We need a quick-release punch holder for press brakes. Our customers run short batches and lose time on every tool change, because each punch is bolted up. A row of holders hangs from the upper beam, 200 mm apart. One person should change punches by hand, without a spanner, with under 150 N on whatever they work. There's no spare air or oil line on these beams. Long punches slide out sideways and short ones should also come straight down, but only after a second deliberate action. An opened holder must still hang on to 150 N of punch, even if someone pulls on the control with 150 N.

Each holder carries 150 kN of bending load, 7 mm behind the punch's locating face. The punches are European style: tang 13 mm thick, give or take 0.1, and 30 mm high, with a groove 8 x 3 mm on the operator's side, 4 to 12 mm above the shoulder. The beam takes a 13 mm tongue reaching 30 mm above its seat, with a groove 9 x 3 mm on the operator's side, 5.5 to 14.5 mm above the seat. Beams aren't straight, so each holder needs at least 0.6 mm of height adjustment, readable to 0.1 mm. Don't use more than 120 mm from beam seat to punch shoulder, and stay under 6.5 kg so one person can hang it.

Expect oil, scale and rough hands. We'll sell 1,500 a year at a middle price: it has to last, but it isn't a luxury. We have an ordinary machine shop with saws, lathes, mills and grinders, and the usual outside suppliers for castings, forgings, sheet work, plastics, rubber, springs, heat treatment and standard hardware.

## Design

**What the holder has to survive**

There are three separate loads. Bending pushes up with 150 kN, 7 mm behind the locating face. Hanging pulls down with 150 N of punch. The operator pulls the control with up to 150 N. I keep the bending load out of the clamp, so that the clamp only has to grip and catch the punch.

Heights below are above the punch shoulder. Depths are in front of or behind the locating face.

**Decisions**

1. **A hand lever and cam work the clamp.** A hydraulic or pneumatic clamp needs a line that the beam lacks, and a screw needs a spanner. A cam also holds itself shut: it stops 5° past its high point, with the lever against the jaw.

2. **The bending load runs straight up through one steel body.** The punch shoulder bears on a face 14 x 148 mm, so the mean pressure is 150,000 / 2,072 = 72 MPa. The body is 42CrMo4, with its load and locating faces induction hardened. It is 29 mm deep. Another 10 mm would add at least 0.7 kg to the body and 0.2 kg to the wedge, and break the mass limit. The lower rear corner is bevelled 14 x 33 mm to leave room for bent flanges.

3. **The tongue is a separate plate.** Body and tongue in one piece would need a 150 x 42 x 130 mm block of 6.4 kg; two flat pieces start at about 4.4 kg. The split also lets one grinding pass finish both the locating face and the joint, and opens a way in for the clamp's springs. The plate is C45, 13 mm thick, held by two M10 bolts and located by two 6 mm dowels.

4. **A wedge sets the height.** Shims cannot be read or adjusted in place, and jacking screws would put threads under 150 kN. At 1 in 32, a move of 3.2 mm gives 0.1 mm of height. The slot allows 31 mm, so the range is 31 / 32 = 0.97 mm. The slope of 0.03 is well below steel's friction of about 0.12, so load does not drive the wedge out. Its scale covers 0.7 mm and is read at the plate's edge.

5. **The jaw rocks instead of sliding.** A sliding jaw needs long greased guides in a place full of scale. A cam bearing directly on the tang would miss short segments. The 15 mm C45 clamp plate rocks under three M10 screw heads at 46 mm height. The cam pushes its crown out at 67.2 mm, and a strip presses the tang at 19 mm. The arms are 21.2 and 27 mm. Spherical washers let the plate tilt without bending the screws.

6. **Preloaded disc springs limit the grip.** The closed, empty jaw is 0.4 mm narrower than a tang. The polyurethane strip has a stiffness of about 20 kN/mm, an estimate. On a rigid pad the grip would be 0.4 x 20 = 8 kN and the cam force 8 x 27 / 21.2 = 10 kN. With friction of 0.12 on the cam and axle, the hand force would be 10,200 x 0.12 x 14.1 / 90 = 190 N, which is too much. Four disc springs behind the cam pad, preloaded to 1,850 N, give way instead. The grip is then about 1.8 kN, the cam force 2.3 kN and the friction share of the hand force 43 N.

7. **Sprung bars catch the punch.** Friction alone would drop it when the clamp opens. Two bars in the jaw reach into the tang's groove. Their flat tops carry the punch. Their undersides are square too: sloped ones would let a rising tang push a bar back and drop a short segment hanging on it, onto the hand below. So punches go in from the end, or from below at full opening into an empty holder. The springs let the jaw close on a tang held too low, and the bars snap in as it is pushed up. Two bars let one side latch while the other is held back; a single full-length bar could leave every segment loose at once.

8. **The lever has two openings.** At 76° a pawl under the lever meets the clamp plate. The strip is free of the tang, but the bars still reach about 2 mm into the groove, so the punch slides sideways. For full opening the operator eases the lever back 4°, presses a button and swings on to 121°. The jaw then tilts far enough to take the bars out of the groove. The stop force passes about 4 mm below the pawl's pivot, so pulling holds the pawl down and the button cannot release it under load.

**Making 1,500 a year**

The volume is too low to pay for forging dies on the steel pieces, and most of them need accurate faces anyway.

- Body, mounting plate, wedge, clamp plate and lever: milled from bar. Slots have round ends and the strip and bar channels run out at both ends, so plain cutters can make them. The body, mounting plate and wedge are ground on their working faces.
- Cam pad, washers and button: turned, then hardened.
- Safety bars: sawn from drawn flat already tempered, so that they stay straight.
- Pawl: laser cut from 3 mm C45, with its nose milled, hardened and ground.
- Strip: extruded polyurethane, cut to length and bonded in.
- Grip: soft PVC moulded over the lever, keyed through two holes.
- Bought: M10 and M3 screws, lock nuts, dowels, a pull dowel as the lever's axle, the pawl's grooved pin, guide sleeves and disc springs. Coil springs are wound to order.

**Putting it together**

1. Press the dowels into the body. Lay in the disc springs and cam pad, and bolt on the mounting plate, which sets the preload.
2. Lay the oiled wedge on its slope and fit its screw.
3. Bond the strip into the clamp plate. Fit the bar springs, bars, sleeves and screws.
4. Fit the button, spring, pawl and pin to the lever, and check that the pawl drops freely.
5. Grease the cam, put the lever in the window and press in the axle from above.
6. Seat the opening springs, offer up the jaw, and fit washers, pivot screws and lock nuts.
7. Close the lever on a gauge tang, set the three screws equally and lock them.

**Check against the brief**

| Target | Verdict |
|---|---|
| 150 kN | Met by calculation for the body, open for the wedge. The load sits 6 mm from the wedge's front contact edge, so the contact there is triangular over 18 mm: 2 x 150,000 / (141 x 18) = 118 MPa peak. Where the bores leave about 104 mm of the body's width, the same sum gives about 160 MPa, or 480 MPa at the bores' edges with a notch factor of 3, against a yield of 650 MPa for tempered 42CrMo4. At the wedge's tapped hole it gives 3 x 127 = 380 MPa, above the 305 MPa of normalised C45, so the wedge needs a stronger, tempered steel and a fatigue sum before release |
| Beam seat to shoulder, 120 mm | Met: 100 to 101 mm |
| Under 6.5 kg | Met: 5.8 kg |
| 0.6 mm of height, read to 0.1 | Met: 0.97 mm of travel, 0.7 mm of it on the scale, ticks every 0.05 mm |
| 200 mm spacing | Met: each wedge can reach 99.5 mm from its holder's middle, so neighbours at opposite ends of travel stay 200 - 2 x 99.5 = 1 mm apart. Within the scale they stay 9.6 mm apart. The wedge is 168 mm long for this reason; with 1 mm more at each end, neighbours would miss the spacing by 1 mm |
| Tang 13 ± 0.1 mm | To be tested; estimated grip 1.7 to 1.9 kN |
| Under 150 N by hand | To be tested; about 55 N estimated with the cam's rise |
| Holds 150 N when open | To be tested on each bar |
| 150 N pull at the stop | To be tested: about 1 kN on 5.4 mm² of pawl, about 190 MPa, or about 215 MPa if the lever is lifted 0.2 mm by its play |
| Sideways and downward removal, second action | Met by the two lever positions and the button for an upright tang; open for a leaning one. At the stop the jaw leans 2°, and the bars' undersides still reach 3.3 - 40.3 x sin 2° = 1.9 mm over a rising tang. They lie within 2° of level, and friction of 0.12 would hold up to 7°, so an upright tang can't push a bar back and unlatch a neighbour without the second action. One whose top leans more than 7 - 2 = 5° towards the operator might, as the jaw's lean adds to its own; to be tested with 150 N from below, upright and leaning. If a bar gives way, it must be blocked from moving back at the stop |
| No spanner, air or oil line for a change | Met |
| Beam and punch interfaces | Met at the lowest height setting. At the highest, tongue and groove sit 0.97 mm lower against the beam seat, so the groove misses its given place by that much: its upper flank must rise 0.97 mm, unless the beam clamp's lip proves to leave the room. The jaw takes the given tang |
| 1,500 a year at a middle price | Processes suit the volume; not costed |
| Lasts in oil, scale and rough hands | Not shown: the number of changes and strokes has to be set with the buyer, then wear of cam, pad, bars and strip tested with oil and scale |

**What I accept**

- The punch hangs about half a millimetre low when clamped, until it is seated under light pressure.
- Pivot screws set too tight will block the lever, hence the gauge tang.
- Nothing is sealed. That stays open until the wear test; if scale gets in, the jaw needs covers. The cam, pad, axle and bars need grease, and reaching the disc springs means removing the jaw and the body bolts.

design.py (build123d, millimetres) builds the pieces and their assembly, and ends with product, the parts list, where each made piece names the folder of its shop programs. Its other words: bodies: what moves as one, the first standing still; joins: how the copies of a body hold; joints: a tree, each at 0 in the pose drawn; after: joints that move first; holds_by: the pair that keeps a setting, or hand, or load; stops: copies that meet at the end of a range; followers: pushed along until they touch; springs: their two ends; order: each copy with the way it comes from, and how far; show: about six seconds of the product at work; stands: false if it is held, hung or bolted down; mounted: what a wall, door or bench holds; comes_out: pulls right out; part_of: the larger machine; carries: the load of its use; yearly: how many are made in a year; spec: the ratings, loads, sizes and flows of such a product.

FILE: design.py
"""Quick-release punch holder for a press brake. Origin: middle of the edge between locating face and load face."""
from math import atan, copysign, cos, degrees, radians, sin, tan

from build123d import *


LENGTH = 150
EDGE, BREAK = 1, 0.5  # chamfers
TANG_T, TANG_H = 13, 30  # Euro punch tang: the jaw takes one, the mounting plate ends in one
PUNCH_GROOVE_TOP = 12  # the Euro punch's safety groove, 8 x 3, lies 4 to 12 above its shoulder
HEIGHT, DEPTH = 100, 29  # load face to beam; body and wedge, front to back
M10, M10_CLEAR, M10_BORE, M10_HEAD_D = 10, 11, 18, 16
M10_PITCH, SHORT_SCREW, PIVOT_SCREW = 1.5, 25, 55
M3, M3_BORE = 3, 7
DOWEL_D, DOWEL_PRESS, DOWEL_SLIP, DOWEL_CORE = 6.01, 5.99, 6.1, 5.8  # 6 m6 pins; holes reamed N7 or clear, and their drill
DOWEL_FLOOR, DOWEL_VENT = 0.6, 4  # a vented flat floor just past the reamer stops each pin

# Wedge: 1 in 32, so one long tick is 0.1 of height
WEDGE_L, WEDGE_H, SLOPE = 168, 20, 1 / 32
WEDGE_X = 15.5  # set to zero on its scale
TICKS, TICK_LONG, TICK_SHORT, TICK_DEPTH = 15, 5.5, 3, 0.2
TICK_ENDS = [(LENGTH / 2 - WEDGE_X + i * 0.05 / SLOPE, -(TICK_SHORT if i % 2 else TICK_LONG)) for i in range(TICKS)]

# Mounting plate
MOUNT_BOTTOM, MOUNT_TOP = 33, HEIGHT + TANG_H
GROOVE_UP, GROOVE_W, GROOVE_DEPTH = 10, 9, 3  # for the beam clamp's lip: wider and higher than a punch's groove
SLOT_Z, SLOT_L, SLOT_W = 91.5, 41.2, M10_CLEAR
RECESS_L, RECESS_W, RECESS_Y, RECESS_R = 51, 21, -6, 1
SLOT_TILT, WEDGE_PLAY = -degrees(atan(SLOPE)), 0.25  # the slot follows the slope, clear of the screw; the beam seats the wedge
WEDGE_HOLE_Z = SLOT_Z + (SLOT_W - M10) / 2 - WEDGE_PLAY - WEDGE_X * SLOPE - HEIGHT

# Body
BODY_TOP = HEIGHT - WEDGE_H + (WEDGE_X + WEDGE_L / 2) * SLOPE  # at its middle
FOOT_W, BEVEL_Z = 15, 33
BOLTS, BOLT_SEAT_Y = [(-62, 61), (62, 61)], 14
DOWELS, DOWEL_L, DOWEL_IN_BODY, DOWEL_IN_PLATE = [(-65, 43), (65, 43)], 20, 12, 9  # locate the mounting plate
PIVOT_RELIEF = 12  # plain bore ahead of the pivot threads

# Clamp plate
JAW_FRONT, JAW_BACK, JAW_BOTTOM = -30, -15, 3
KNEE_Z, TOE_Y = 17, -27
JOGGLE, JOGGLE_Z, JOGGLE_R = 3, 56.5, 2
CROWN_FRONT, CROWN_BACK = JAW_FRONT - JOGGLE, JAW_BACK - JOGGLE
SHOULDER_Z, CROWN_Z, CROWN_FOOT, CROWN_TOP, CROWN_R = 68, 79.5, 99, 59, 8
LEVER_Z, WINDOW_L, WINDOW_W = 67.2, 62, 11.9
AXLE_Y, AXLE_MOUTH = (CROWN_FRONT + CROWN_BACK) / 2, 7.5
AXLE_L, PULL_THREAD, PULL_DEPTH = 22, 4, 6  # ISO 8735 dowel, drawn out from above by an M4 screw
PIVOT_PITCH, PIVOT_Z = 48, 46
PIVOTS = [(i * PIVOT_PITCH, PIVOT_Z) for i in (-1, 0, 1)]
PIVOT_SEAT_Y = JAW_FRONT + M10  # heads flush
ROCK_Y, BALL_R, WASHER_T, WASHER_BORE, WASHER_MOUTH = -25.5, 10, 2.8, 10.2, 11.4  # spherical washers
ROCK_HOLE, CONE_Y = 13, -19  # 90 degree seats that leave room to rock
CONE_D = 2 * (BALL_R / sin(radians(45)) + ROCK_Y - CONE_Y)

# Pressure strip and safety bars
STRIP_Z, STRIP_W, STRIP_T, SQUEEZE = 19, 10, 4, 0.4
STRIP_Y = -TANG_T + SQUEEZE - STRIP_T  # the empty jaw shuts narrower than a tang; strip and disc springs take that up
STRIP_LEAD_T, STRIP_LEAD_W = 1, 3  # bevel that leads a leaning tang in
BAR_X, BAR_L = 36, 71  # two greased bars, sprung separately
BAR_W, BAR_H = 8.5, 6
BAR_REACH, BAR_DROP = 3.3, 0.3  # past the tang's face with the jaw empty; under the groove's upper flank
BAR_Y, BAR_Z = -TANG_T + BAR_REACH - BAR_W, PUNCH_GROOVE_TOP - BAR_DROP - BAR_H / 2
CHANNEL_W, CHANNEL_Y = 6.3, BAR_Y - BAR_REACH
BAR_SCREWS, BAR_SEAT_Y = [(x, BAR_Z) for x in (-65, -25, 25, 65)], -24.2
BAR_HOLES = [(x - copysign(BAR_X, x), 0) for x, _ in BAR_SCREWS]  # a pair for each side, so that both bars are alike
SLEEVE_D, SLEEVE_BORE, SLEEVE_HOLE = 4.5, 3.2, 4.8  # the bar screws tighten on sleeves that slide in the plate

# Lever, about its axle
LEVER_H, LEVER_FRONT, HEEL_X, LEVER_L = 11.5, -19.5, 9.5, 101.5
NECK_BACK, NECK_X, HANDLE_X, HANDLE_T, HANDLE_R = CROWN_FRONT - AXLE_Y, 38, 44, 10, 4.5
CAM_R, CAM_THROW, PAST_CENTRE, NOSE_R, ROOT_R, LEVER_BORE = 10, 1.1, 5, 4.5, 6.5, DOWEL_SLIP
CAM_CENTRE = (-CAM_THROW * sin(radians(PAST_CENTRE)), CAM_THROW * cos(radians(PAST_CENTRE)))
GRIP_X, GRIP_WALL, GRIP_R, GRIP_DRAFT = 48.5, 1.4, 3, 1
GRIP_KEYS, GRIP_KEY_D = [(x, LEVER_FRONT + HANDLE_T / 2) for x in (65, 90)], 2  # holes that the grip fills

# Stop pawl and its button
PAWL_X, PAWL_Y, PAWL_Z, PAWL_T = 24.5, -14.5, -2.7, 3
PAWL_TIP, PAWL_SLOPE, PAWL_PIN_D, PAWL_PIN_L = 18.5, 16, 3, NECK_BACK - LEVER_FRONT
PIN_HEAD_D, PIN_HEAD_H = 5.2, 1.8
PIN_RIDGES, PIN_RIDGE_R, PIN_GROOVE, PIN_TIP_D, PIN_TIP_L = 3.2, 0.2, 0.6, 2.3, 0.9  # the pin's ridges grip the lever
PAWL_HUB, PAWL_HOLE, PAWL_BACK, HUMP_R = 3, 3.3, -1.4, 2
PAWL_SLOT_W, PAWL_SLOT_END, PAWL_ROOF = 3.4, 33, 2.3
BUTTON_ARM, BUTTON_HOLE, BUTTON_PROUD = 5.5, 5, 4.5
BUTTON_D, BUTTON_X, BUTTON_Z = BUTTON_HOLE - 0.1, PAWL_X + BUTTON_ARM, PAWL_Z + 2 * HUMP_R
BUTTON_L = LEVER_H / 2 + BUTTON_PROUD - BUTTON_Z
COLLAR_D, COLLAR_H, COLLAR_BORE = 6.2, PAWL_ROOF - BUTTON_Z, 6.5

# Cam pad on a preloaded stack of disc springs, DIN 2093 A 25
DISCS, DISC_OD, DISC_ID, DISC_T, DISC_FREE, DISC_PRELOAD = 4, 25, 12.2, 1.5, 2.05, 0.25
DISC_H = DISC_FREE - DISC_PRELOAD
PAD_HOLE, FLANGE_D, FLANGE_T, SPIGOT_D, SPIGOT_L, STACK_BORE = 16, 26, 3, 12, 10, 26.5
SPIGOT_BORE, SPIGOT_DEPTH = 13, FLANGE_T + SPIGOT_L + 1  # the spigot passes through the whole free stack
PAD_CROWN_R = 150  # keeps the leaning cam off its edge
PAD_D, PAD_Y, STACK_DEPTH = PAD_HOLE - 0.06, AXLE_Y + CAM_CENTRE[1] + CAM_R, FLANGE_T + DISCS * DISC_H

# Coil springs and their seats
OPEN_SPRING = dict(wire=1.2, outer=8, active_coils=7, free_length=23, fitted_length=16.5)
OPEN_SEATS, OPEN_POCKET, OPEN_SEAT_D = [(-24, 39), (24, 39)], 8.5, 11  # the seats sink by 1 as the plate rocks
BAR_SPRING = dict(wire=0.4, outer=4.5, active_coils=6, free_length=11.5, fitted_length=8)
BAR_SEATS, BAR_POCKET = [(x, BAR_Z) for x in (-55, -35, 35, 55)], 5
PAWL_SPRING = dict(wire=0.4, outer=2.8, active_coils=10, free_length=11, fitted_length=8.5)
PAWL_SPRING_X, PAWL_POCKET, NOTCH_Z = 17, 3.2, -1.3
OPEN_SEAT_Y, BAR_POCKET_Y = -OPEN_SPRING["fitted_length"], BAR_Y - BAR_SPRING["fitted_length"]
PAWL_POCKET_Z = PAWL_Z + NOTCH_Z + PAWL_SPRING["fitted_length"]

# Travels: the pawl stops the lever at LOOSE, where the punch hangs on the bars; at OPEN they have left its groove
LOOSE, EASED, OPEN, ROCK, PAWL_LIFT = 76, 72, 121, 6.5, 18  # degrees
BUTTON_STROKE, BAR_STROKE, WEDGE_REACH = 1.8, BAR_REACH, 15.5

# At LOOSE the pawl's upright nose lies flat on the land under the window, below its pivot, so a pull holds it down.
# It is an interlock: the lever comes back to EASED before the button lifts it.
PAWL_NOSE = PAWL_X - ((PAWL_Y - PAWL_T / 2) * cos(radians(LOOSE)) - NECK_BACK) / sin(radians(LOOSE))
NOSE_FOOT = JOGGLE_Z + JOGGLE - LEVER_Z - PAWL_Z
NOSE_FACE = Plane(Pos(-PAWL_NOSE, 0, PAWL_T) * Rot(Y=LOOSE))

ON_BASE = (Align.CENTER, Align.CENTER, Align.MIN)


def front(y):
    """Plane at y that faces the operator; a sketch's x, y are x, z."""
    return Plane.XZ.offset(-y)


def drill(points, d, y0, y1):
    """Holes along y in the part that is being built."""
    with Locations(*[(x, (y0 + y1) / 2, z) for x, z in points]):
        Cylinder(d / 2, abs(y1 - y0), rotation=(90, 0, 0), mode=Mode.SUBTRACT)


def dowel_holes(d, end, far_face):
    """Reamed from the joint between body and mounting plate; a drift reaches the dowel through the vent."""
    for size, y in (d, end), (DOWEL_CORE, end + copysign(DOWEL_FLOOR, end)), (DOWEL_VENT, far_face):
        drill(DOWELS, size, 0, y)


def body_outline(stock=0):
    with BuildSketch() as outline:
        x, top = LENGTH / 2, BODY_TOP + stock
        Polygon((-x, -stock), (x, -stock), (x, top - x * SLOPE), (-x, top + x * SLOPE), align=None)
        chamfer(vertices(), EDGE + stock)
    return outline.sketch


def make_body():
    with BuildPart() as body:
        with BuildSketch(front(DEPTH)):
            add(body_outline())
        extrude(amount=DEPTH)
        chamfer(faces().sort_by(Axis.Y)[0].edges(), EDGE)  # leads the punch in and clears the root of its tang
        with BuildSketch(Plane.YZ):  # back bevel, room for the bent flange
            Polygon((FOOT_W, 0), (DEPTH, 0), (DEPTH, BEVEL_Z), align=None)
        extrude(amount=LENGTH / 2, both=True, mode=Mode.SUBTRACT)
        drill(PIVOTS, M10, 0, DEPTH)
        drill(PIVOTS, M10_CLEAR, 0, PIVOT_RELIEF)
        drill(BOLTS, M10_CLEAR, 0, DEPTH)
        drill(BOLTS, M10_BORE, BOLT_SEAT_Y, DEPTH)
        dowel_holes(DOWEL_PRESS, DOWEL_IN_BODY, DEPTH)
        drill([(0, LEVER_Z)], STACK_BORE, 0, STACK_DEPTH)
        drill([(0, LEVER_Z)], SPIGOT_BORE, 0, SPIGOT_DEPTH)
    return body.part


def mount_outline():
    with BuildSketch() as outline:
        with Locations((0, MOUNT_BOTTOM)):
            Rectangle(LENGTH, MOUNT_TOP - MOUNT_BOTTOM, align=(Align.CENTER, Align.MIN))
        chamfer(vertices().group_by(Axis.Y)[-1], EDGE)
    return outline.sketch


def oblong(z, length, width, tilt=0):
    with BuildSketch() as outline:
        with Locations((0, z)):
            SlotOverall(length, width, tilt)
    return outline.sketch


def make_mounting_plate():
    with BuildPart() as plate:
        with BuildSketch(front(0)):
            add(mount_outline())
        extrude(amount=TANG_T)
        with BuildSketch(front(RECESS_Y)):
            add(oblong(SLOT_Z, RECESS_L, RECESS_W))
        extrude(amount=TANG_T, mode=Mode.SUBTRACT)
        fillet(faces().filter_by(Axis.Y).sort_by(Axis.Y)[1].edges(), RECESS_R)
        chamfer(faces().sort_by(Axis.Y)[0].edges(), EDGE)
        with BuildSketch(front(0)):
            add(oblong(SLOT_Z, SLOT_L, SLOT_W, SLOT_TILT))
        extrude(amount=TANG_T, mode=Mode.SUBTRACT)
        with Locations((0, -TANG_T, HEIGHT + GROOVE_UP)):
            Box(LENGTH, 2 * GROOVE_DEPTH, GROOVE_W, mode=Mode.SUBTRACT)
        drill(BOLTS, M10, -TANG_T, 0)
        dowel_holes(DOWEL_SLIP, -DOWEL_IN_PLATE, -TANG_T)
        drill(PIVOTS, M10_CLEAR, -TANG_T, 0)
        drill(OPEN_SEATS, OPEN_POCKET, -TANG_T, 0)
        drill([(0, LEVER_Z)], PAD_HOLE, -TANG_T, 0)
    return plate.part


def wedge_outline(stock=0):
    with BuildSketch() as outline:
        x, low = WEDGE_L / 2, -WEDGE_H - stock
        Polygon((-x, stock), (-x, low + WEDGE_L * SLOPE), (x, low), (x, stock), align=None)
        chamfer(vertices(), EDGE + stock)
    return outline.sketch


def make_wedge():
    with BuildPart() as wedge:
        with BuildSketch(front(DEPTH)):
            add(wedge_outline())
        extrude(amount=DEPTH)
        chamfer(faces().filter_by(Axis.Y).edges(), EDGE)
        drill([(0, WEDGE_HOLE_Z)], M10, 0, DEPTH)
        for x, z in TICK_ENDS:  # engraved scale
            with BuildSketch():
                with Locations((x, 0)):
                    RegularPolygon(TICK_DEPTH, 4)
            extrude(amount=z, mode=Mode.SUBTRACT)
    return wedge.part


def clamp_outline():
    with BuildSketch() as outline:
        half = [(LENGTH / 2, JAW_BOTTOM), (LENGTH / 2, SHOULDER_Z), (CROWN_FOOT / 2, SHOULDER_Z), (CROWN_TOP / 2, CROWN_Z)]
        Polygon(*half, *[(-x, z) for x, z in reversed(half)], align=None)
        fillet(vertices().group_by(Axis.Y)[1].sort_by(Axis.X)[1:3], CROWN_R)
    return outline.sketch


def make_clamp_plate():
    with BuildPart() as plate:
        with BuildSketch(front(JAW_BACK)):
            add(clamp_outline())
        extrude(amount=JAW_BACK - CROWN_FRONT)
        chamfer(faces().sort_by(Axis.Y)[0].edges(), BREAK)
        with BuildSketch(Plane.YZ):  # the crown is set forward, so that the plate can rock
            Polygon((TOE_Y, JAW_BOTTOM), (JAW_BACK, JAW_BOTTOM), (JAW_BACK, JOGGLE_Z), (CROWN_BACK, JOGGLE_Z + JOGGLE),
                    (CROWN_BACK, CROWN_Z), (CROWN_FRONT, CROWN_Z), (CROWN_FRONT, JOGGLE_Z + JOGGLE), (JAW_FRONT, JOGGLE_Z),
                    (JAW_FRONT, KNEE_Z), align=None)
            fillet(vertices().sort_by_distance((JAW_FRONT, JOGGLE_Z))[0], JOGGLE_R)
        extrude(amount=LENGTH, both=True, mode=Mode.INTERSECT)
        with BuildSketch(front(CROWN_BACK)):
            add(oblong(LEVER_Z, WINDOW_L, WINDOW_W))
        extrude(amount=CROWN_BACK - CROWN_FRONT, mode=Mode.SUBTRACT)
        for y, z, width in (STRIP_Y, STRIP_Z, STRIP_W), (CHANNEL_Y, BAR_Z, CHANNEL_W):
            with Locations((0, JAW_BACK, z)):
                Box(LENGTH, 2 * (JAW_BACK - y), width, mode=Mode.SUBTRACT)
        with Locations(front(JAW_FRONT)), Locations(*PIVOTS):
            CounterSinkHole(M10_BORE / 2, M10_BORE / 2 + BREAK, CONE_Y - JAW_FRONT, 90)
        with Locations(front(CONE_Y)), Locations(*PIVOTS):
            CounterSinkHole(ROCK_HOLE / 2, CONE_D / 2, counter_sink_angle=90)
        drill(BAR_SCREWS, SLEEVE_HOLE, JAW_FRONT, JAW_BACK)
        drill(BAR_SCREWS, M3_BORE, JAW_FRONT, BAR_SEAT_Y)
        drill(BAR_SEATS, BAR_POCKET, BAR_POCKET_Y, JAW_BACK)
        drill(OPEN_SEATS, OPEN_SEAT_D, OPEN_SEAT_Y, JAW_BACK)
        with Locations((0, AXLE_Y, CROWN_Z)):
            CounterSinkHole(DOWEL_PRESS / 2, AXLE_MOUTH / 2, AXLE_L, 90)
            CounterBoreHole(DOWEL_VENT / 2, DOWEL_CORE / 2, AXLE_L + DOWEL_FLOOR, CROWN_Z - PIVOT_Z)
    return plate.part


def strip_section():
    z = STRIP_W / 2
    return [(0, -z), (STRIP_T - STRIP_LEAD_T, -z), (STRIP_T, STRIP_LEAD_W - z), (STRIP_T, z), (0, z)]


def make_pressure_strip():
    with BuildPart() as strip:
        with BuildSketch(Plane.YZ):
            Polygon(*strip_section(), align=None)
        extrude(amount=LENGTH / 2, both=True)
    return strip.part


def make_safety_bar():
    with BuildPart() as bar:
        with BuildSketch(Plane.YZ):  # flat top to carry the punch, square below so that a tang rising upright can't unlatch it
            Rectangle(BAR_W, BAR_H, align=(Align.MIN, Align.CENTER))
        extrude(amount=BAR_L / 2, both=True)
        drill(BAR_HOLES, M3, 0, BAR_W)
    return bar.part


def lever_outline():
    with BuildSketch() as outline:
        back = LEVER_FRONT + HANDLE_T
        Polygon((-CAM_R, LEVER_FRONT), (LEVER_L, LEVER_FRONT), (LEVER_L, back), (HANDLE_X, back), (NECK_X, NECK_BACK),
                (-CAM_R, NECK_BACK), align=None)
        with Locations(CAM_CENTRE):
            Circle(CAM_R)
        with Locations((HEEL_X, LEVER_FRONT)):  # the heel is the cam's low flank
            Rectangle(LEVER_L, LEVER_L, rotation=45, align=(Align.MAX, Align.CENTER), mode=Mode.SUBTRACT)
        fillet(vertices().sort_by(Axis.X)[0], NOSE_R)
        fillet(vertices().group_by(Axis.X)[-1], HANDLE_R)
        for root in (CAM_R, NECK_BACK), (HANDLE_X, back):
            fillet(vertices().sort_by_distance(root)[0], ROOT_R)
    return outline.sketch


def make_lever():
    with BuildPart() as lever:
        extrude(lever_outline(), LEVER_H / 2, both=True)
        chamfer(faces().filter_by(Axis.Z).edges(), BREAK)
        Hole(LEVER_BORE / 2)
        with BuildSketch(Plane.XY.offset(PAWL_ROOF)):  # slot for the pawl, seat for the button's collar
            with Locations((PAWL_SLOT_END / 2, PAWL_Y)):
                SlotCenterToCenter(PAWL_SLOT_END, PAWL_SLOT_W)
            with Locations((BUTTON_X, PAWL_Y)):
                Circle(COLLAR_BORE / 2)
        extrude(amount=-LEVER_H, mode=Mode.SUBTRACT)
        with Locations((BUTTON_X, PAWL_Y)):
            Hole(BUTTON_HOLE / 2)
        with Locations(*GRIP_KEYS):
            Hole(GRIP_KEY_D / 2)
        with Locations((PAWL_SPRING_X, PAWL_Y)):
            Cylinder(PAWL_POCKET / 2, PAWL_POCKET_Z, align=ON_BASE, mode=Mode.SUBTRACT)
        drill([(PAWL_X, PAWL_Z)], PAWL_PIN_D, LEVER_FRONT, NECK_BACK)
    return lever.part


def grip_form():
    """The grip's outside, drafted from its middle plane."""
    with BuildPart() as form:
        with BuildSketch():
            with Locations((GRIP_X, LEVER_FRONT - GRIP_WALL)):
                Rectangle(LEVER_L + GRIP_WALL - GRIP_X, HANDLE_T + 2 * GRIP_WALL, align=Align.MIN)
            fillet(vertices().group_by(Axis.X)[-1], HANDLE_R + GRIP_WALL)
        extrude(amount=LEVER_H / 2 + GRIP_WALL, taper=GRIP_DRAFT)  # moulded with draft, not dipped
        fillet(edges().group_by(Axis.Z)[-1].sort_by(Axis.X)[1:], GRIP_R)
        mirror(about=Plane.XY)
    return form.part


def make_grip():
    with BuildPart() as grip:
        add(grip_form())
        add(make_lever(), mode=Mode.SUBTRACT)
    return grip.part


def pawl_outline(stock=0):
    with BuildSketch() as outline:
        nose, tail, slope = -PAWL_NOSE - stock, BUTTON_ARM + HUMP_R, radians(PAWL_SLOPE)
        lower = [(x, x * tan(slope) - PAWL_HUB / cos(slope)) for x in (-PAWL_TIP, tail)]  # lifted, its nose is inside the lever
        Polygon(*lower, (tail, HUMP_R), (0, HUMP_R), (0, 0), (nose, PAWL_BACK), (nose, NOSE_FOOT), align=None)
        Circle(PAWL_HUB)
        with Locations((BUTTON_ARM, HUMP_R)):
            Circle(HUMP_R)
        with Locations((PAWL_SPRING_X - PAWL_X, NOTCH_Z)):
            Rectangle(PAWL_POCKET, PAWL_POCKET, align=(Align.CENTER, Align.MIN), mode=Mode.SUBTRACT)
    return outline.sketch


def make_stop_pawl():
    with BuildPart() as pawl:
        extrude(pawl_outline(), PAWL_T)
        split(bisect_by=NOSE_FACE)
        Hole(PAWL_HOLE / 2)
    return pawl.part


def make_release_button():
    with BuildPart() as button:
        Cylinder(BUTTON_D / 2, BUTTON_L, align=ON_BASE)
        chamfer(edges().sort_by(Axis.Z)[-1], BREAK / 2)
        Cylinder(COLLAR_D / 2, COLLAR_H, align=ON_BASE)
    return button.part


def make_cam_pad():
    with BuildPart() as pad:
        Cylinder(PAD_D / 2, -PAD_Y, align=ON_BASE)
        for d, length in (FLANGE_D, FLANGE_T), (SPIGOT_D, FLANGE_T + SPIGOT_L):
            with Locations((0, 0, -length)):
                Cylinder(d / 2, length, align=ON_BASE)
        chamfer(edges().sort_by(Axis.Z)[0], EDGE)  # gathers the discs
        chamfer(edges().sort_by(Axis.Z)[-1], BREAK)
        with Locations((0, 0, -PAD_Y - PAD_CROWN_R)):
            Sphere(PAD_CROWN_R, mode=Mode.INTERSECT)
    return pad.part


def make_spherical_washer():
    with BuildPart() as washer:
        Cylinder(M10_HEAD_D / 2, WASHER_T, align=ON_BASE)
        with Locations((0, 0, ROCK_Y - PIVOT_SEAT_Y)):
            Sphere(BALL_R, mode=Mode.INTERSECT)
        with Locations(-Plane.XY):  # the countersink clears the fillet under the screw's head
            CounterSinkHole(WASHER_BORE / 2, WASHER_MOUTH / 2, counter_sink_angle=90)
    return washer.part


def coil(spring):
    with BuildPart() as tube:  # the envelope of the coils as fitted
        Cylinder(spring["outer"] / 2, spring["fitted_length"], align=ON_BASE)
        Hole(spring["outer"] / 2 - spring["wire"])
    return tube.part


def make_opening_spring():
    return coil(OPEN_SPRING)


def make_bar_spring():
    return coil(BAR_SPRING)


def make_pawl_spring():
    return coil(PAWL_SPRING)


def make_disc_spring():
    with BuildPart() as disc:  # at its preloaded height
        with BuildSketch(Plane.XZ):
            z = DISC_H / 2
            Polygon((DISC_OD / 2, -z), (DISC_OD / 2, DISC_T - z), (DISC_ID / 2, z), (DISC_ID / 2, z - DISC_T), align=None)
        revolve(axis=Axis.Z)
    return disc.part


def make_cap_screw(length):
    """ISO 4762 M10."""
    with BuildPart() as screw:
        Cylinder(M10_HEAD_D / 2, M10, align=ON_BASE)
        with Locations((0, 0, -length)):
            Cylinder(M10 / 2, length, align=ON_BASE)
        ends = edges().sort_by(Axis.Z)
        chamfer([ends[0], ends[-1]], 0.6)
        with BuildSketch(Plane.XY.offset(M10)):
            RegularPolygon(4, 6, major_radius=False, rotation=30)
        extrude(amount=-5.5, mode=Mode.SUBTRACT)
        with Locations((0, 0, M10)):
            CounterSinkHole(3.9, 4.8, 1, 120)
    return screw.part


def make_bar_screw():
    """ISO 7380 M3 x 10."""
    with BuildPart() as screw:
        with BuildSketch(Plane.XZ):
            with BuildLine():
                side = Polyline((1.3, 1.65), (0, 1.65), (0, -10), (M3 / 2, -10), (M3 / 2, 0), (2.85, 0), (2.85, 0.25))
                RadiusArc(side @ 0, side @ 1, 3)
            make_face()
        revolve(axis=Axis.Z)
        with BuildSketch(Plane.XY.offset(1.65)):
            RegularPolygon(1, 6, major_radius=False)
        extrude(amount=-1.1, mode=Mode.SUBTRACT)
    return screw.part


def make_guide_sleeve():
    with BuildPart() as sleeve:
        Cylinder(SLEEVE_D / 2, BAR_Y - BAR_SEAT_Y, align=ON_BASE)
        Hole(SLEEVE_BORE / 2)
    return sleeve.part


def make_lock_nut():
    """ISO 4035 M10."""
    with BuildPart() as nut:
        with BuildSketch():
            RegularPolygon(8, 6, major_radius=False)
        extrude(amount=5)
        Hole(M10 / 2)
    return nut.part


def make_dowel(length=DOWEL_L):
    """ISO 8734."""
    with BuildPart() as dowel:
        Cylinder(DOWEL_D / 2, length, align=ON_BASE)
        chamfer(edges().filter_by(GeomType.CIRCLE), 0.3)
    return dowel.part


def make_axle():
    """ISO 8735 dowel with a puller thread."""
    with BuildPart() as axle:
        add(make_dowel(AXLE_L))
        with Locations((0, 0, AXLE_L)):
            Hole(PULL_THREAD / 2, PULL_DEPTH)
    return axle.part


def make_pawl_pin():
    """ISO 8746 round head grooved pin: driven, not upset, so that the pawl stays free."""
    with BuildPart() as pin:
        with BuildSketch(Plane.XZ):
            with BuildLine():
                side = Polyline((0, PIN_HEAD_H), (0, 0), (PIN_HEAD_D / 2, 0))
                TangentArc(side @ 0, side @ 1, tangent=(1, 0))
            make_face()
        revolve(axis=Axis.Z)
        with BuildSketch():
            Circle(PAWL_PIN_D / 2)
            for beside in -17, 17:  # a ridge on each side of the three grooves
                with PolarLocations(PIN_RIDGES / 2 - PIN_RIDGE_R, 3, beside):
                    Circle(PIN_RIDGE_R)
            with PolarLocations(PAWL_PIN_D / 2, 3):
                Rectangle(PIN_GROOVE, PIN_GROOVE, rotation=45, mode=Mode.SUBTRACT)
        extrude(amount=PIN_TIP_L - PAWL_PIN_L)
        with Locations((0, 0, -PAWL_PIN_L)):
            Cone(PIN_TIP_D / 2, PAWL_PIN_D / 2, PIN_TIP_L, align=ON_BASE)
    return pin.part


def on_lever(x, y, z):
    return [x, AXLE_Y + y, LEVER_Z + z]


if __name__ == "__main__":
    forward, backward = Rot(90, 0, 0), Rot(-90, 0, 0)  # where a piece's own z points
    short_screw, pivot_screw, disc = make_cap_screw(SHORT_SCREW), make_cap_screw(PIVOT_SCREW), make_disc_spring()
    assembly = Compound(children=[
        Location() * make_body(),  # Body-1
        Location() * make_mounting_plate(),  # Mounting plate-1
        *[Pos(x, BOLT_SEAT_Y, z) * backward * short_screw for x, z in BOLTS],  # Body bolt
        *[Pos(x, DOWEL_IN_BODY, z) * forward * make_dowel() for x, z in DOWELS],  # Dowel
        Pos(0, 0, LEVER_Z) * forward * make_cam_pad(),  # Cam pad-1
        *[Pos(0, FLANGE_T + (i + 0.5) * DISC_H, LEVER_Z) * (backward, forward)[i % 2] * disc for i in range(DISCS)],  # Disc spring
        Pos(WEDGE_X, 0, HEIGHT) * make_wedge(),  # Wedge-1
        Pos(WEDGE_X, RECESS_Y, HEIGHT + WEDGE_HOLE_Z) * forward * short_screw,  # Wedge screw-1
        Location() * make_clamp_plate(),  # Clamp plate-1
        *[Pos(x, PIVOT_SEAT_Y, z) * forward * pivot_screw for x, z in PIVOTS],  # Pivot screw
        *[Pos(x, PIVOT_SEAT_Y, z) * backward * make_spherical_washer() for x, z in PIVOTS],  # Spherical washer
        *[Pos(x, DEPTH, z) * backward * make_lock_nut() for x, z in PIVOTS],  # Lock nut
        *[Pos(x, 0, z) * forward * make_opening_spring() for x, z in OPEN_SEATS],  # Opening spring
        Pos(0, STRIP_Y, STRIP_Z) * make_pressure_strip(),  # Pressure strip-1
        *[Pos(x, BAR_Y, BAR_Z) * make_safety_bar() for x in (-BAR_X, BAR_X)],  # Safety bar
        *[Pos(x, BAR_SEAT_Y, z) * forward * make_bar_screw() for x, z in BAR_SCREWS],  # Bar screw, thread lock
        *[Pos(x, BAR_Y, z) * forward * make_guide_sleeve() for x, z in BAR_SCREWS],  # Guide sleeve
        *[Pos(x, BAR_Y, z) * forward * make_bar_spring() for x, z in BAR_SEATS],  # Bar spring
        Pos(0, AXLE_Y, CROWN_Z - AXLE_L) * make_axle(),  # Axle-1
        Pos(0, AXLE_Y, LEVER_Z) * make_lever(),  # Lever-1
        Pos(0, AXLE_Y, LEVER_Z) * make_grip(),  # Grip-1
        Pos(*on_lever(PAWL_X, PAWL_Y + PAWL_T / 2, PAWL_Z)) * forward * make_stop_pawl(),  # Stop pawl-1
        Pos(*on_lever(PAWL_X, LEVER_FRONT, PAWL_Z)) * forward * make_pawl_pin(),  # Pawl pin-1
        Pos(*on_lever(PAWL_SPRING_X, PAWL_Y, PAWL_Z + NOTCH_Z)) * make_pawl_spring(),  # Pawl spring-1
        Pos(*on_lever(BUTTON_X, PAWL_Y, BUTTON_Z)) * make_release_button(),  # Release button-1
    ])


def copies(name, count):
    return [f"{name}-{i + 1}" for i in range(count)]


def made(folder, material, finish="blackened steel"):
    return {"folder": folder, "material": material, "finish": finish}


FRONT, REAR, ABOVE, BELOW = [0, -1, 0], [0, 1, 0], [0, 0, 1], [0, 0, -1]
BAR_SCREW_COPIES, SLEEVE_COPIES = copies("Bar screw, thread lock", len(BAR_SCREWS)), copies("Guide sleeve", len(BAR_SCREWS))
CATCHES = [("catch", "Safety bar-1", -BAR_X, slice(0, 2)), ("second catch", "Safety bar-2", BAR_X, slice(2, 4))]

product = {
    "name": "Press brake quick tool clamp",
    "yearly": 1500,
    "part_of": "press brake",
    "stands": False,
    "mounted": ["Mounting plate-1"],  # the beam also lies on the wedge, and takes the bending load there
    "pieces": {
        "Body": made("body", "alloy steel 42CrMo4"),
        "Mounting plate": made("mounting_plate", "steel C45"),
        "Wedge": made("wedge", "steel C45", "ground steel"),
        "Clamp plate": made("clamp_plate", "steel C45"),
        "Lever": made("lever", "alloy steel 42CrMo4"),
        "Grip": made("grip", "PVC", "#1232a0 plastic"),  # a plasticised grade
        "Stop pawl": made("stop_pawl", "steel C45"),
        "Release button": made("release_button", "stainless steel 420", "stainless steel"),
        "Cam pad": made("cam_pad", "case-hardening steel 16MnCr5", "ground steel"),
        "Spherical washer": made("spherical_washer", "steel C45"),
        "Safety bar": made("safety_bar", "alloy steel 42CrMo4"),
        "Pressure strip": made("pressure_strip", "rubber PU", "#c9c9c4 plastic"),
        "Opening spring": made("opening_spring", "spring steel", "spring steel"),
        "Bar spring": made("bar_spring", "spring steel", "spring steel"),
        "Pawl spring": made("pawl_spring", "spring steel", "spring steel"),
        "Disc spring": {"bought": "Belleville spring 25 x 12.2 x 1.5, free height 2.05, 1850 N as fitted", "material": "spring steel 51CrV4",
                        "finish": "phosphated, dark grey", "grams": 4.4},
        "Body bolt": {"bought": "ISO4762 M10x25", "finish": "blackened steel"},
        "Dowel": {"bought": "hardened dowel pin 6 m6 x 20, steel, ISO 8734", "material": "hardened steel, 60 HRC",
                  "finish": "ground steel", "grams": 4.4},
        "Wedge screw": {"bought": "ISO4762 M10x25", "finish": "blackened steel"},  # tightened to 25 N m
        "Pivot screw": {"bought": "ISO4762 M10x55", "finish": "blackened steel"},
        "Lock nut": {"bought": "ISO4035 M10", "finish": "blackened steel"},
        "Bar screw, thread lock": {"bought": "ISO7380 M3x10", "finish": "blackened steel"},
        "Guide sleeve": {"bought": "steel spacer tube 4.5 x 3.2 x 6", "material": "mild steel", "finish": "zinc steel", "grams": 0.4},
        "Axle": {"bought": "hardened pull dowel pin 6 m6 x 22, steel, ISO 8735", "material": "hardened steel, 60 HRC",
                 "finish": "ground steel", "grams": 4.3},
        "Pawl pin": {"bought": "grooved pin 3 x 12, round head, steel, ISO 8746", "material": "mild steel", "finish": "zinc steel",
                     "grams": 0.8},
    },
    "bodies": {
        "frame": ["Body-1", "Mounting plate-1",
                  "Cam pad-1",  # gives about 0.25 on its disc springs when a tang is clamped
                  *copies("Pivot screw", len(PIVOTS))],  # turned once to set the jaw, then locked by their nuts
        "wedge": ["Wedge-1"],
        "wedge screw": ["Wedge screw-1"],
        "jaw": ["Clamp plate-1", "Pressure strip-1", "Axle-1", *copies("Bar spring", len(BAR_SEATS))],
        **{name: [bar, *BAR_SCREW_COPIES[pair], *SLEEVE_COPIES[pair]] for name, bar, _, pair in CATCHES},
        "lever": ["Lever-1", "Grip-1", "Pawl pin-1", "Pawl spring-1"],
        "pawl": ["Stop pawl-1"],
        "button": ["Release button-1"],
    },
    "joins": [["Axle-1", "Clamp plate-1", "press"], ["Pawl pin-1", "Lever-1", "press"], ["Pressure strip-1", "Clamp plate-1", "glue"],
              ["Grip-1", "Lever-1", "overmould"], *[[dowel, "Body-1", "press"] for dowel in copies("Dowel", len(DOWELS))]],
    "joints": [
        {"name": "rock", "type": "hinge", "on": "frame", "moves": "jaw", "at": [0, ROCK_Y, PIVOT_Z], "axis": [-1, 0, 0], "range": [0, ROCK]},
        {"name": "lever", "type": "hinge", "on": "jaw", "moves": "lever", "at": on_lever(0, 0, 0), "axis": BELOW, "range": [0, OPEN],
         "holds_by": ["Lever-1", "Cam pad-1"],
         "after": {"button": BUTTON_STROKE}},  # only beyond LOOSE, where the pawl meets the clamp plate
        {"name": "button", "type": "slide", "on": "lever", "moves": "button", "at": on_lever(BUTTON_X, PAWL_Y, LEVER_H / 2), "axis": BELOW,
         "range": [0, BUTTON_STROKE]},
        {"name": "pawl", "type": "hinge", "on": "lever", "moves": "pawl", "at": on_lever(PAWL_X, PAWL_Y, PAWL_Z), "axis": REAR,
         "range": [0, PAWL_LIFT]},
        *[{"name": name, "type": "slide", "on": "jaw", "moves": name, "at": [x, BAR_Y, BAR_Z], "axis": FRONT, "range": [0, BAR_STROKE]}
          for name, _, x, _ in CATCHES],
        {"name": "wedge", "type": "slide", "on": "frame", "moves": "wedge", "at": [0, DEPTH / 2, BODY_TOP], "axis": [-1, 0, SLOPE],
         "range": [WEDGE_X - WEDGE_REACH, WEDGE_X + WEDGE_REACH], "after": {"wedge lock": 180},
         "holds_by": ["Wedge screw-1", "Mounting plate-1"]},
        {"name": "wedge lock", "type": "screw", "on": "wedge", "moves": "wedge screw", "at": [WEDGE_X, RECESS_Y, HEIGHT + WEDGE_HOLE_Z],
         "axis": FRONT, "pitch": M10_PITCH, "range": [0, 360 * (SHORT_SCREW + RECESS_Y) / M10_PITCH], "comes_out": True},
    ],
    "followers": [{"joint": "rock", "between": ["Lever-1", "Cam pad-1"], "toward": 1},
                  {"joint": "pawl", "between": ["Stop pawl-1", "Release button-1"], "toward": -1}],
    "stops": [
        *[{"joint": "lever", "at": at, "between": ["Lever-1", "Clamp plate-1"]} for at in (0, OPEN)],
        {"joint": "button", "at": 0, "between": ["Release button-1", "Lever-1"]},
        {"joint": "button", "at": BUTTON_STROKE, "between": ["Release button-1", "Stop pawl-1"]},
        {"joint": "pawl", "at": PAWL_LIFT, "between": ["Stop pawl-1", "Lever-1"]},
        *[{"joint": name, "at": at, "between": [copy, "Clamp plate-1"]}
          for name, bar, _, pair in CATCHES for at, copy in ((0, BAR_SCREW_COPIES[pair][0]), (BAR_STROKE, bar))],
        *[{"joint": "wedge", "at": WEDGE_X + way * WEDGE_REACH, "between": ["Wedge screw-1", "Mounting plate-1"]} for way in (-1, 1)],
    ],
    "springs": [
        *[{"copy": f"Opening spring-{i}", "from": ["frame", [x, 0, z]], "to": ["jaw", [x, OPEN_SEAT_Y, z]]}
          for i, (x, z) in enumerate(OPEN_SEATS, 1)],
        *[{"copy": f"Bar spring-{i}", "from": ["jaw", [x, BAR_POCKET_Y, z]], "to": [name, [x, BAR_Y, z]]}
          for name, *_, pair in CATCHES for i, (x, z) in enumerate(BAR_SEATS[pair], pair.start + 1)],
        {"copy": "Pawl spring-1", "from": ["lever", on_lever(PAWL_SPRING_X, PAWL_Y, PAWL_POCKET_Z)],
         "to": ["pawl", on_lever(PAWL_SPRING_X, PAWL_Y, PAWL_Z + NOTCH_Z)]},
    ],
    "order": [
        {"put": ["Body-1"]},
        {"put": copies("Dowel", len(DOWELS)), "from": FRONT, "travel": 20},
        *[{"put": [name], "from": FRONT, "travel": 30}
          for name in [*reversed(copies("Disc spring", DISCS)), "Cam pad-1", "Mounting plate-1"]],
        {"put": copies("Body bolt", len(BOLTS)), "from": REAR, "travel": 45},
        {"put": ["Wedge-1"], "from": REAR, "travel": 35},
        {"put": ["Wedge screw-1"], "from": FRONT, "travel": 40},
        {"put": copies("Opening spring", len(OPEN_SEATS)), "from": FRONT, "travel": 20},
        {"group": "jaw", "steps": [
            {"put": ["Clamp plate-1"]},
            {"put": ["Pressure strip-1"], "from": REAR, "travel": 10},
            {"put": copies("Bar spring", len(BAR_SEATS)), "from": REAR, "travel": 20},
            {"put": copies("Safety bar", len(CATCHES)), "from": REAR, "travel": 15},
            {"put": SLEEVE_COPIES, "from": FRONT, "travel": 20},
            {"put": BAR_SCREW_COPIES, "from": FRONT, "travel": 25},
            {"group": "lever", "steps": [
                {"put": ["Lever-1"]},
                {"put": ["Grip-1"], "from": [1, 0, 0], "travel": 60},  # not slid on but moulded in place
                {"put": ["Release button-1", "Pawl spring-1"], "from": BELOW, "travel": 20},
                {"put": ["Stop pawl-1"], "from": BELOW, "travel": 15},
                {"put": ["Pawl pin-1"], "from": FRONT, "travel": 15}]},
            {"put": ["@lever"], "from": FRONT, "travel": 30},
            {"put": ["Axle-1"], "from": ABOVE, "travel": 30}]},
        {"put": ["@jaw"], "from": FRONT, "travel": 30},
        {"put": copies("Spherical washer", len(PIVOTS)), "from": FRONT, "travel": 40},
        {"put": copies("Pivot screw", len(PIVOTS)), "from": FRONT, "travel": 90},
        {"put": copies("Lock nut", len(PIVOTS)), "from": REAR, "travel": 15},
    ],
    "show": [
        {"move": {"lever": LOOSE}, "seconds": 1},
        *[{"move": {name: at}, "seconds": 0.2} for name, *_ in CATCHES for at in (BAR_STROKE, 0)],
        {"move": {"lever": EASED}, "seconds": 0.2},
        {"move": {"button": BUTTON_STROKE}, "seconds": 0.4},
        {"move": {"lever": OPEN}, "seconds": 0.8},
        {"move": {"lever": EASED}, "seconds": 0.6},
        {"move": {"button": 0}, "seconds": 0.3},
        {"move": {"lever": 0}, "seconds": 0.8},
        {"move": {"wedge lock": 180}, "seconds": 0.4},
        {"move": {"wedge": 0.7 / SLOPE}, "seconds": 0.7},
        {"move": {"wedge": 0}, "seconds": 0.7},
        {"move": {"wedge lock": 0}, "seconds": 0.4},
    ],
    "carries": [{"on": [bar], "newtons": 150} for _, bar, *_ in CATCHES],
    "spec": {
        "size": [None, None, MOUNT_TOP],
        "grams": 5800,
        "mates": [["Body-1", "Euro clamp"], ["Mounting plate-1", "Euro punch"]],
        # The jaw closes freely; its grip arises at the end of the travel, on a tang
        "work": [{"drive": "lever", "by": "hand", "out": "rock", "travel": 5, "newtons": 1500 * (PIVOT_Z - STRIP_Z)}],
        "loads": [{"on": "Body-1", "newtons": 150000, "way": ABOVE, "at": [0, 7, 0]}, {"joint": "lever", "newtons": 150}],
    },
}
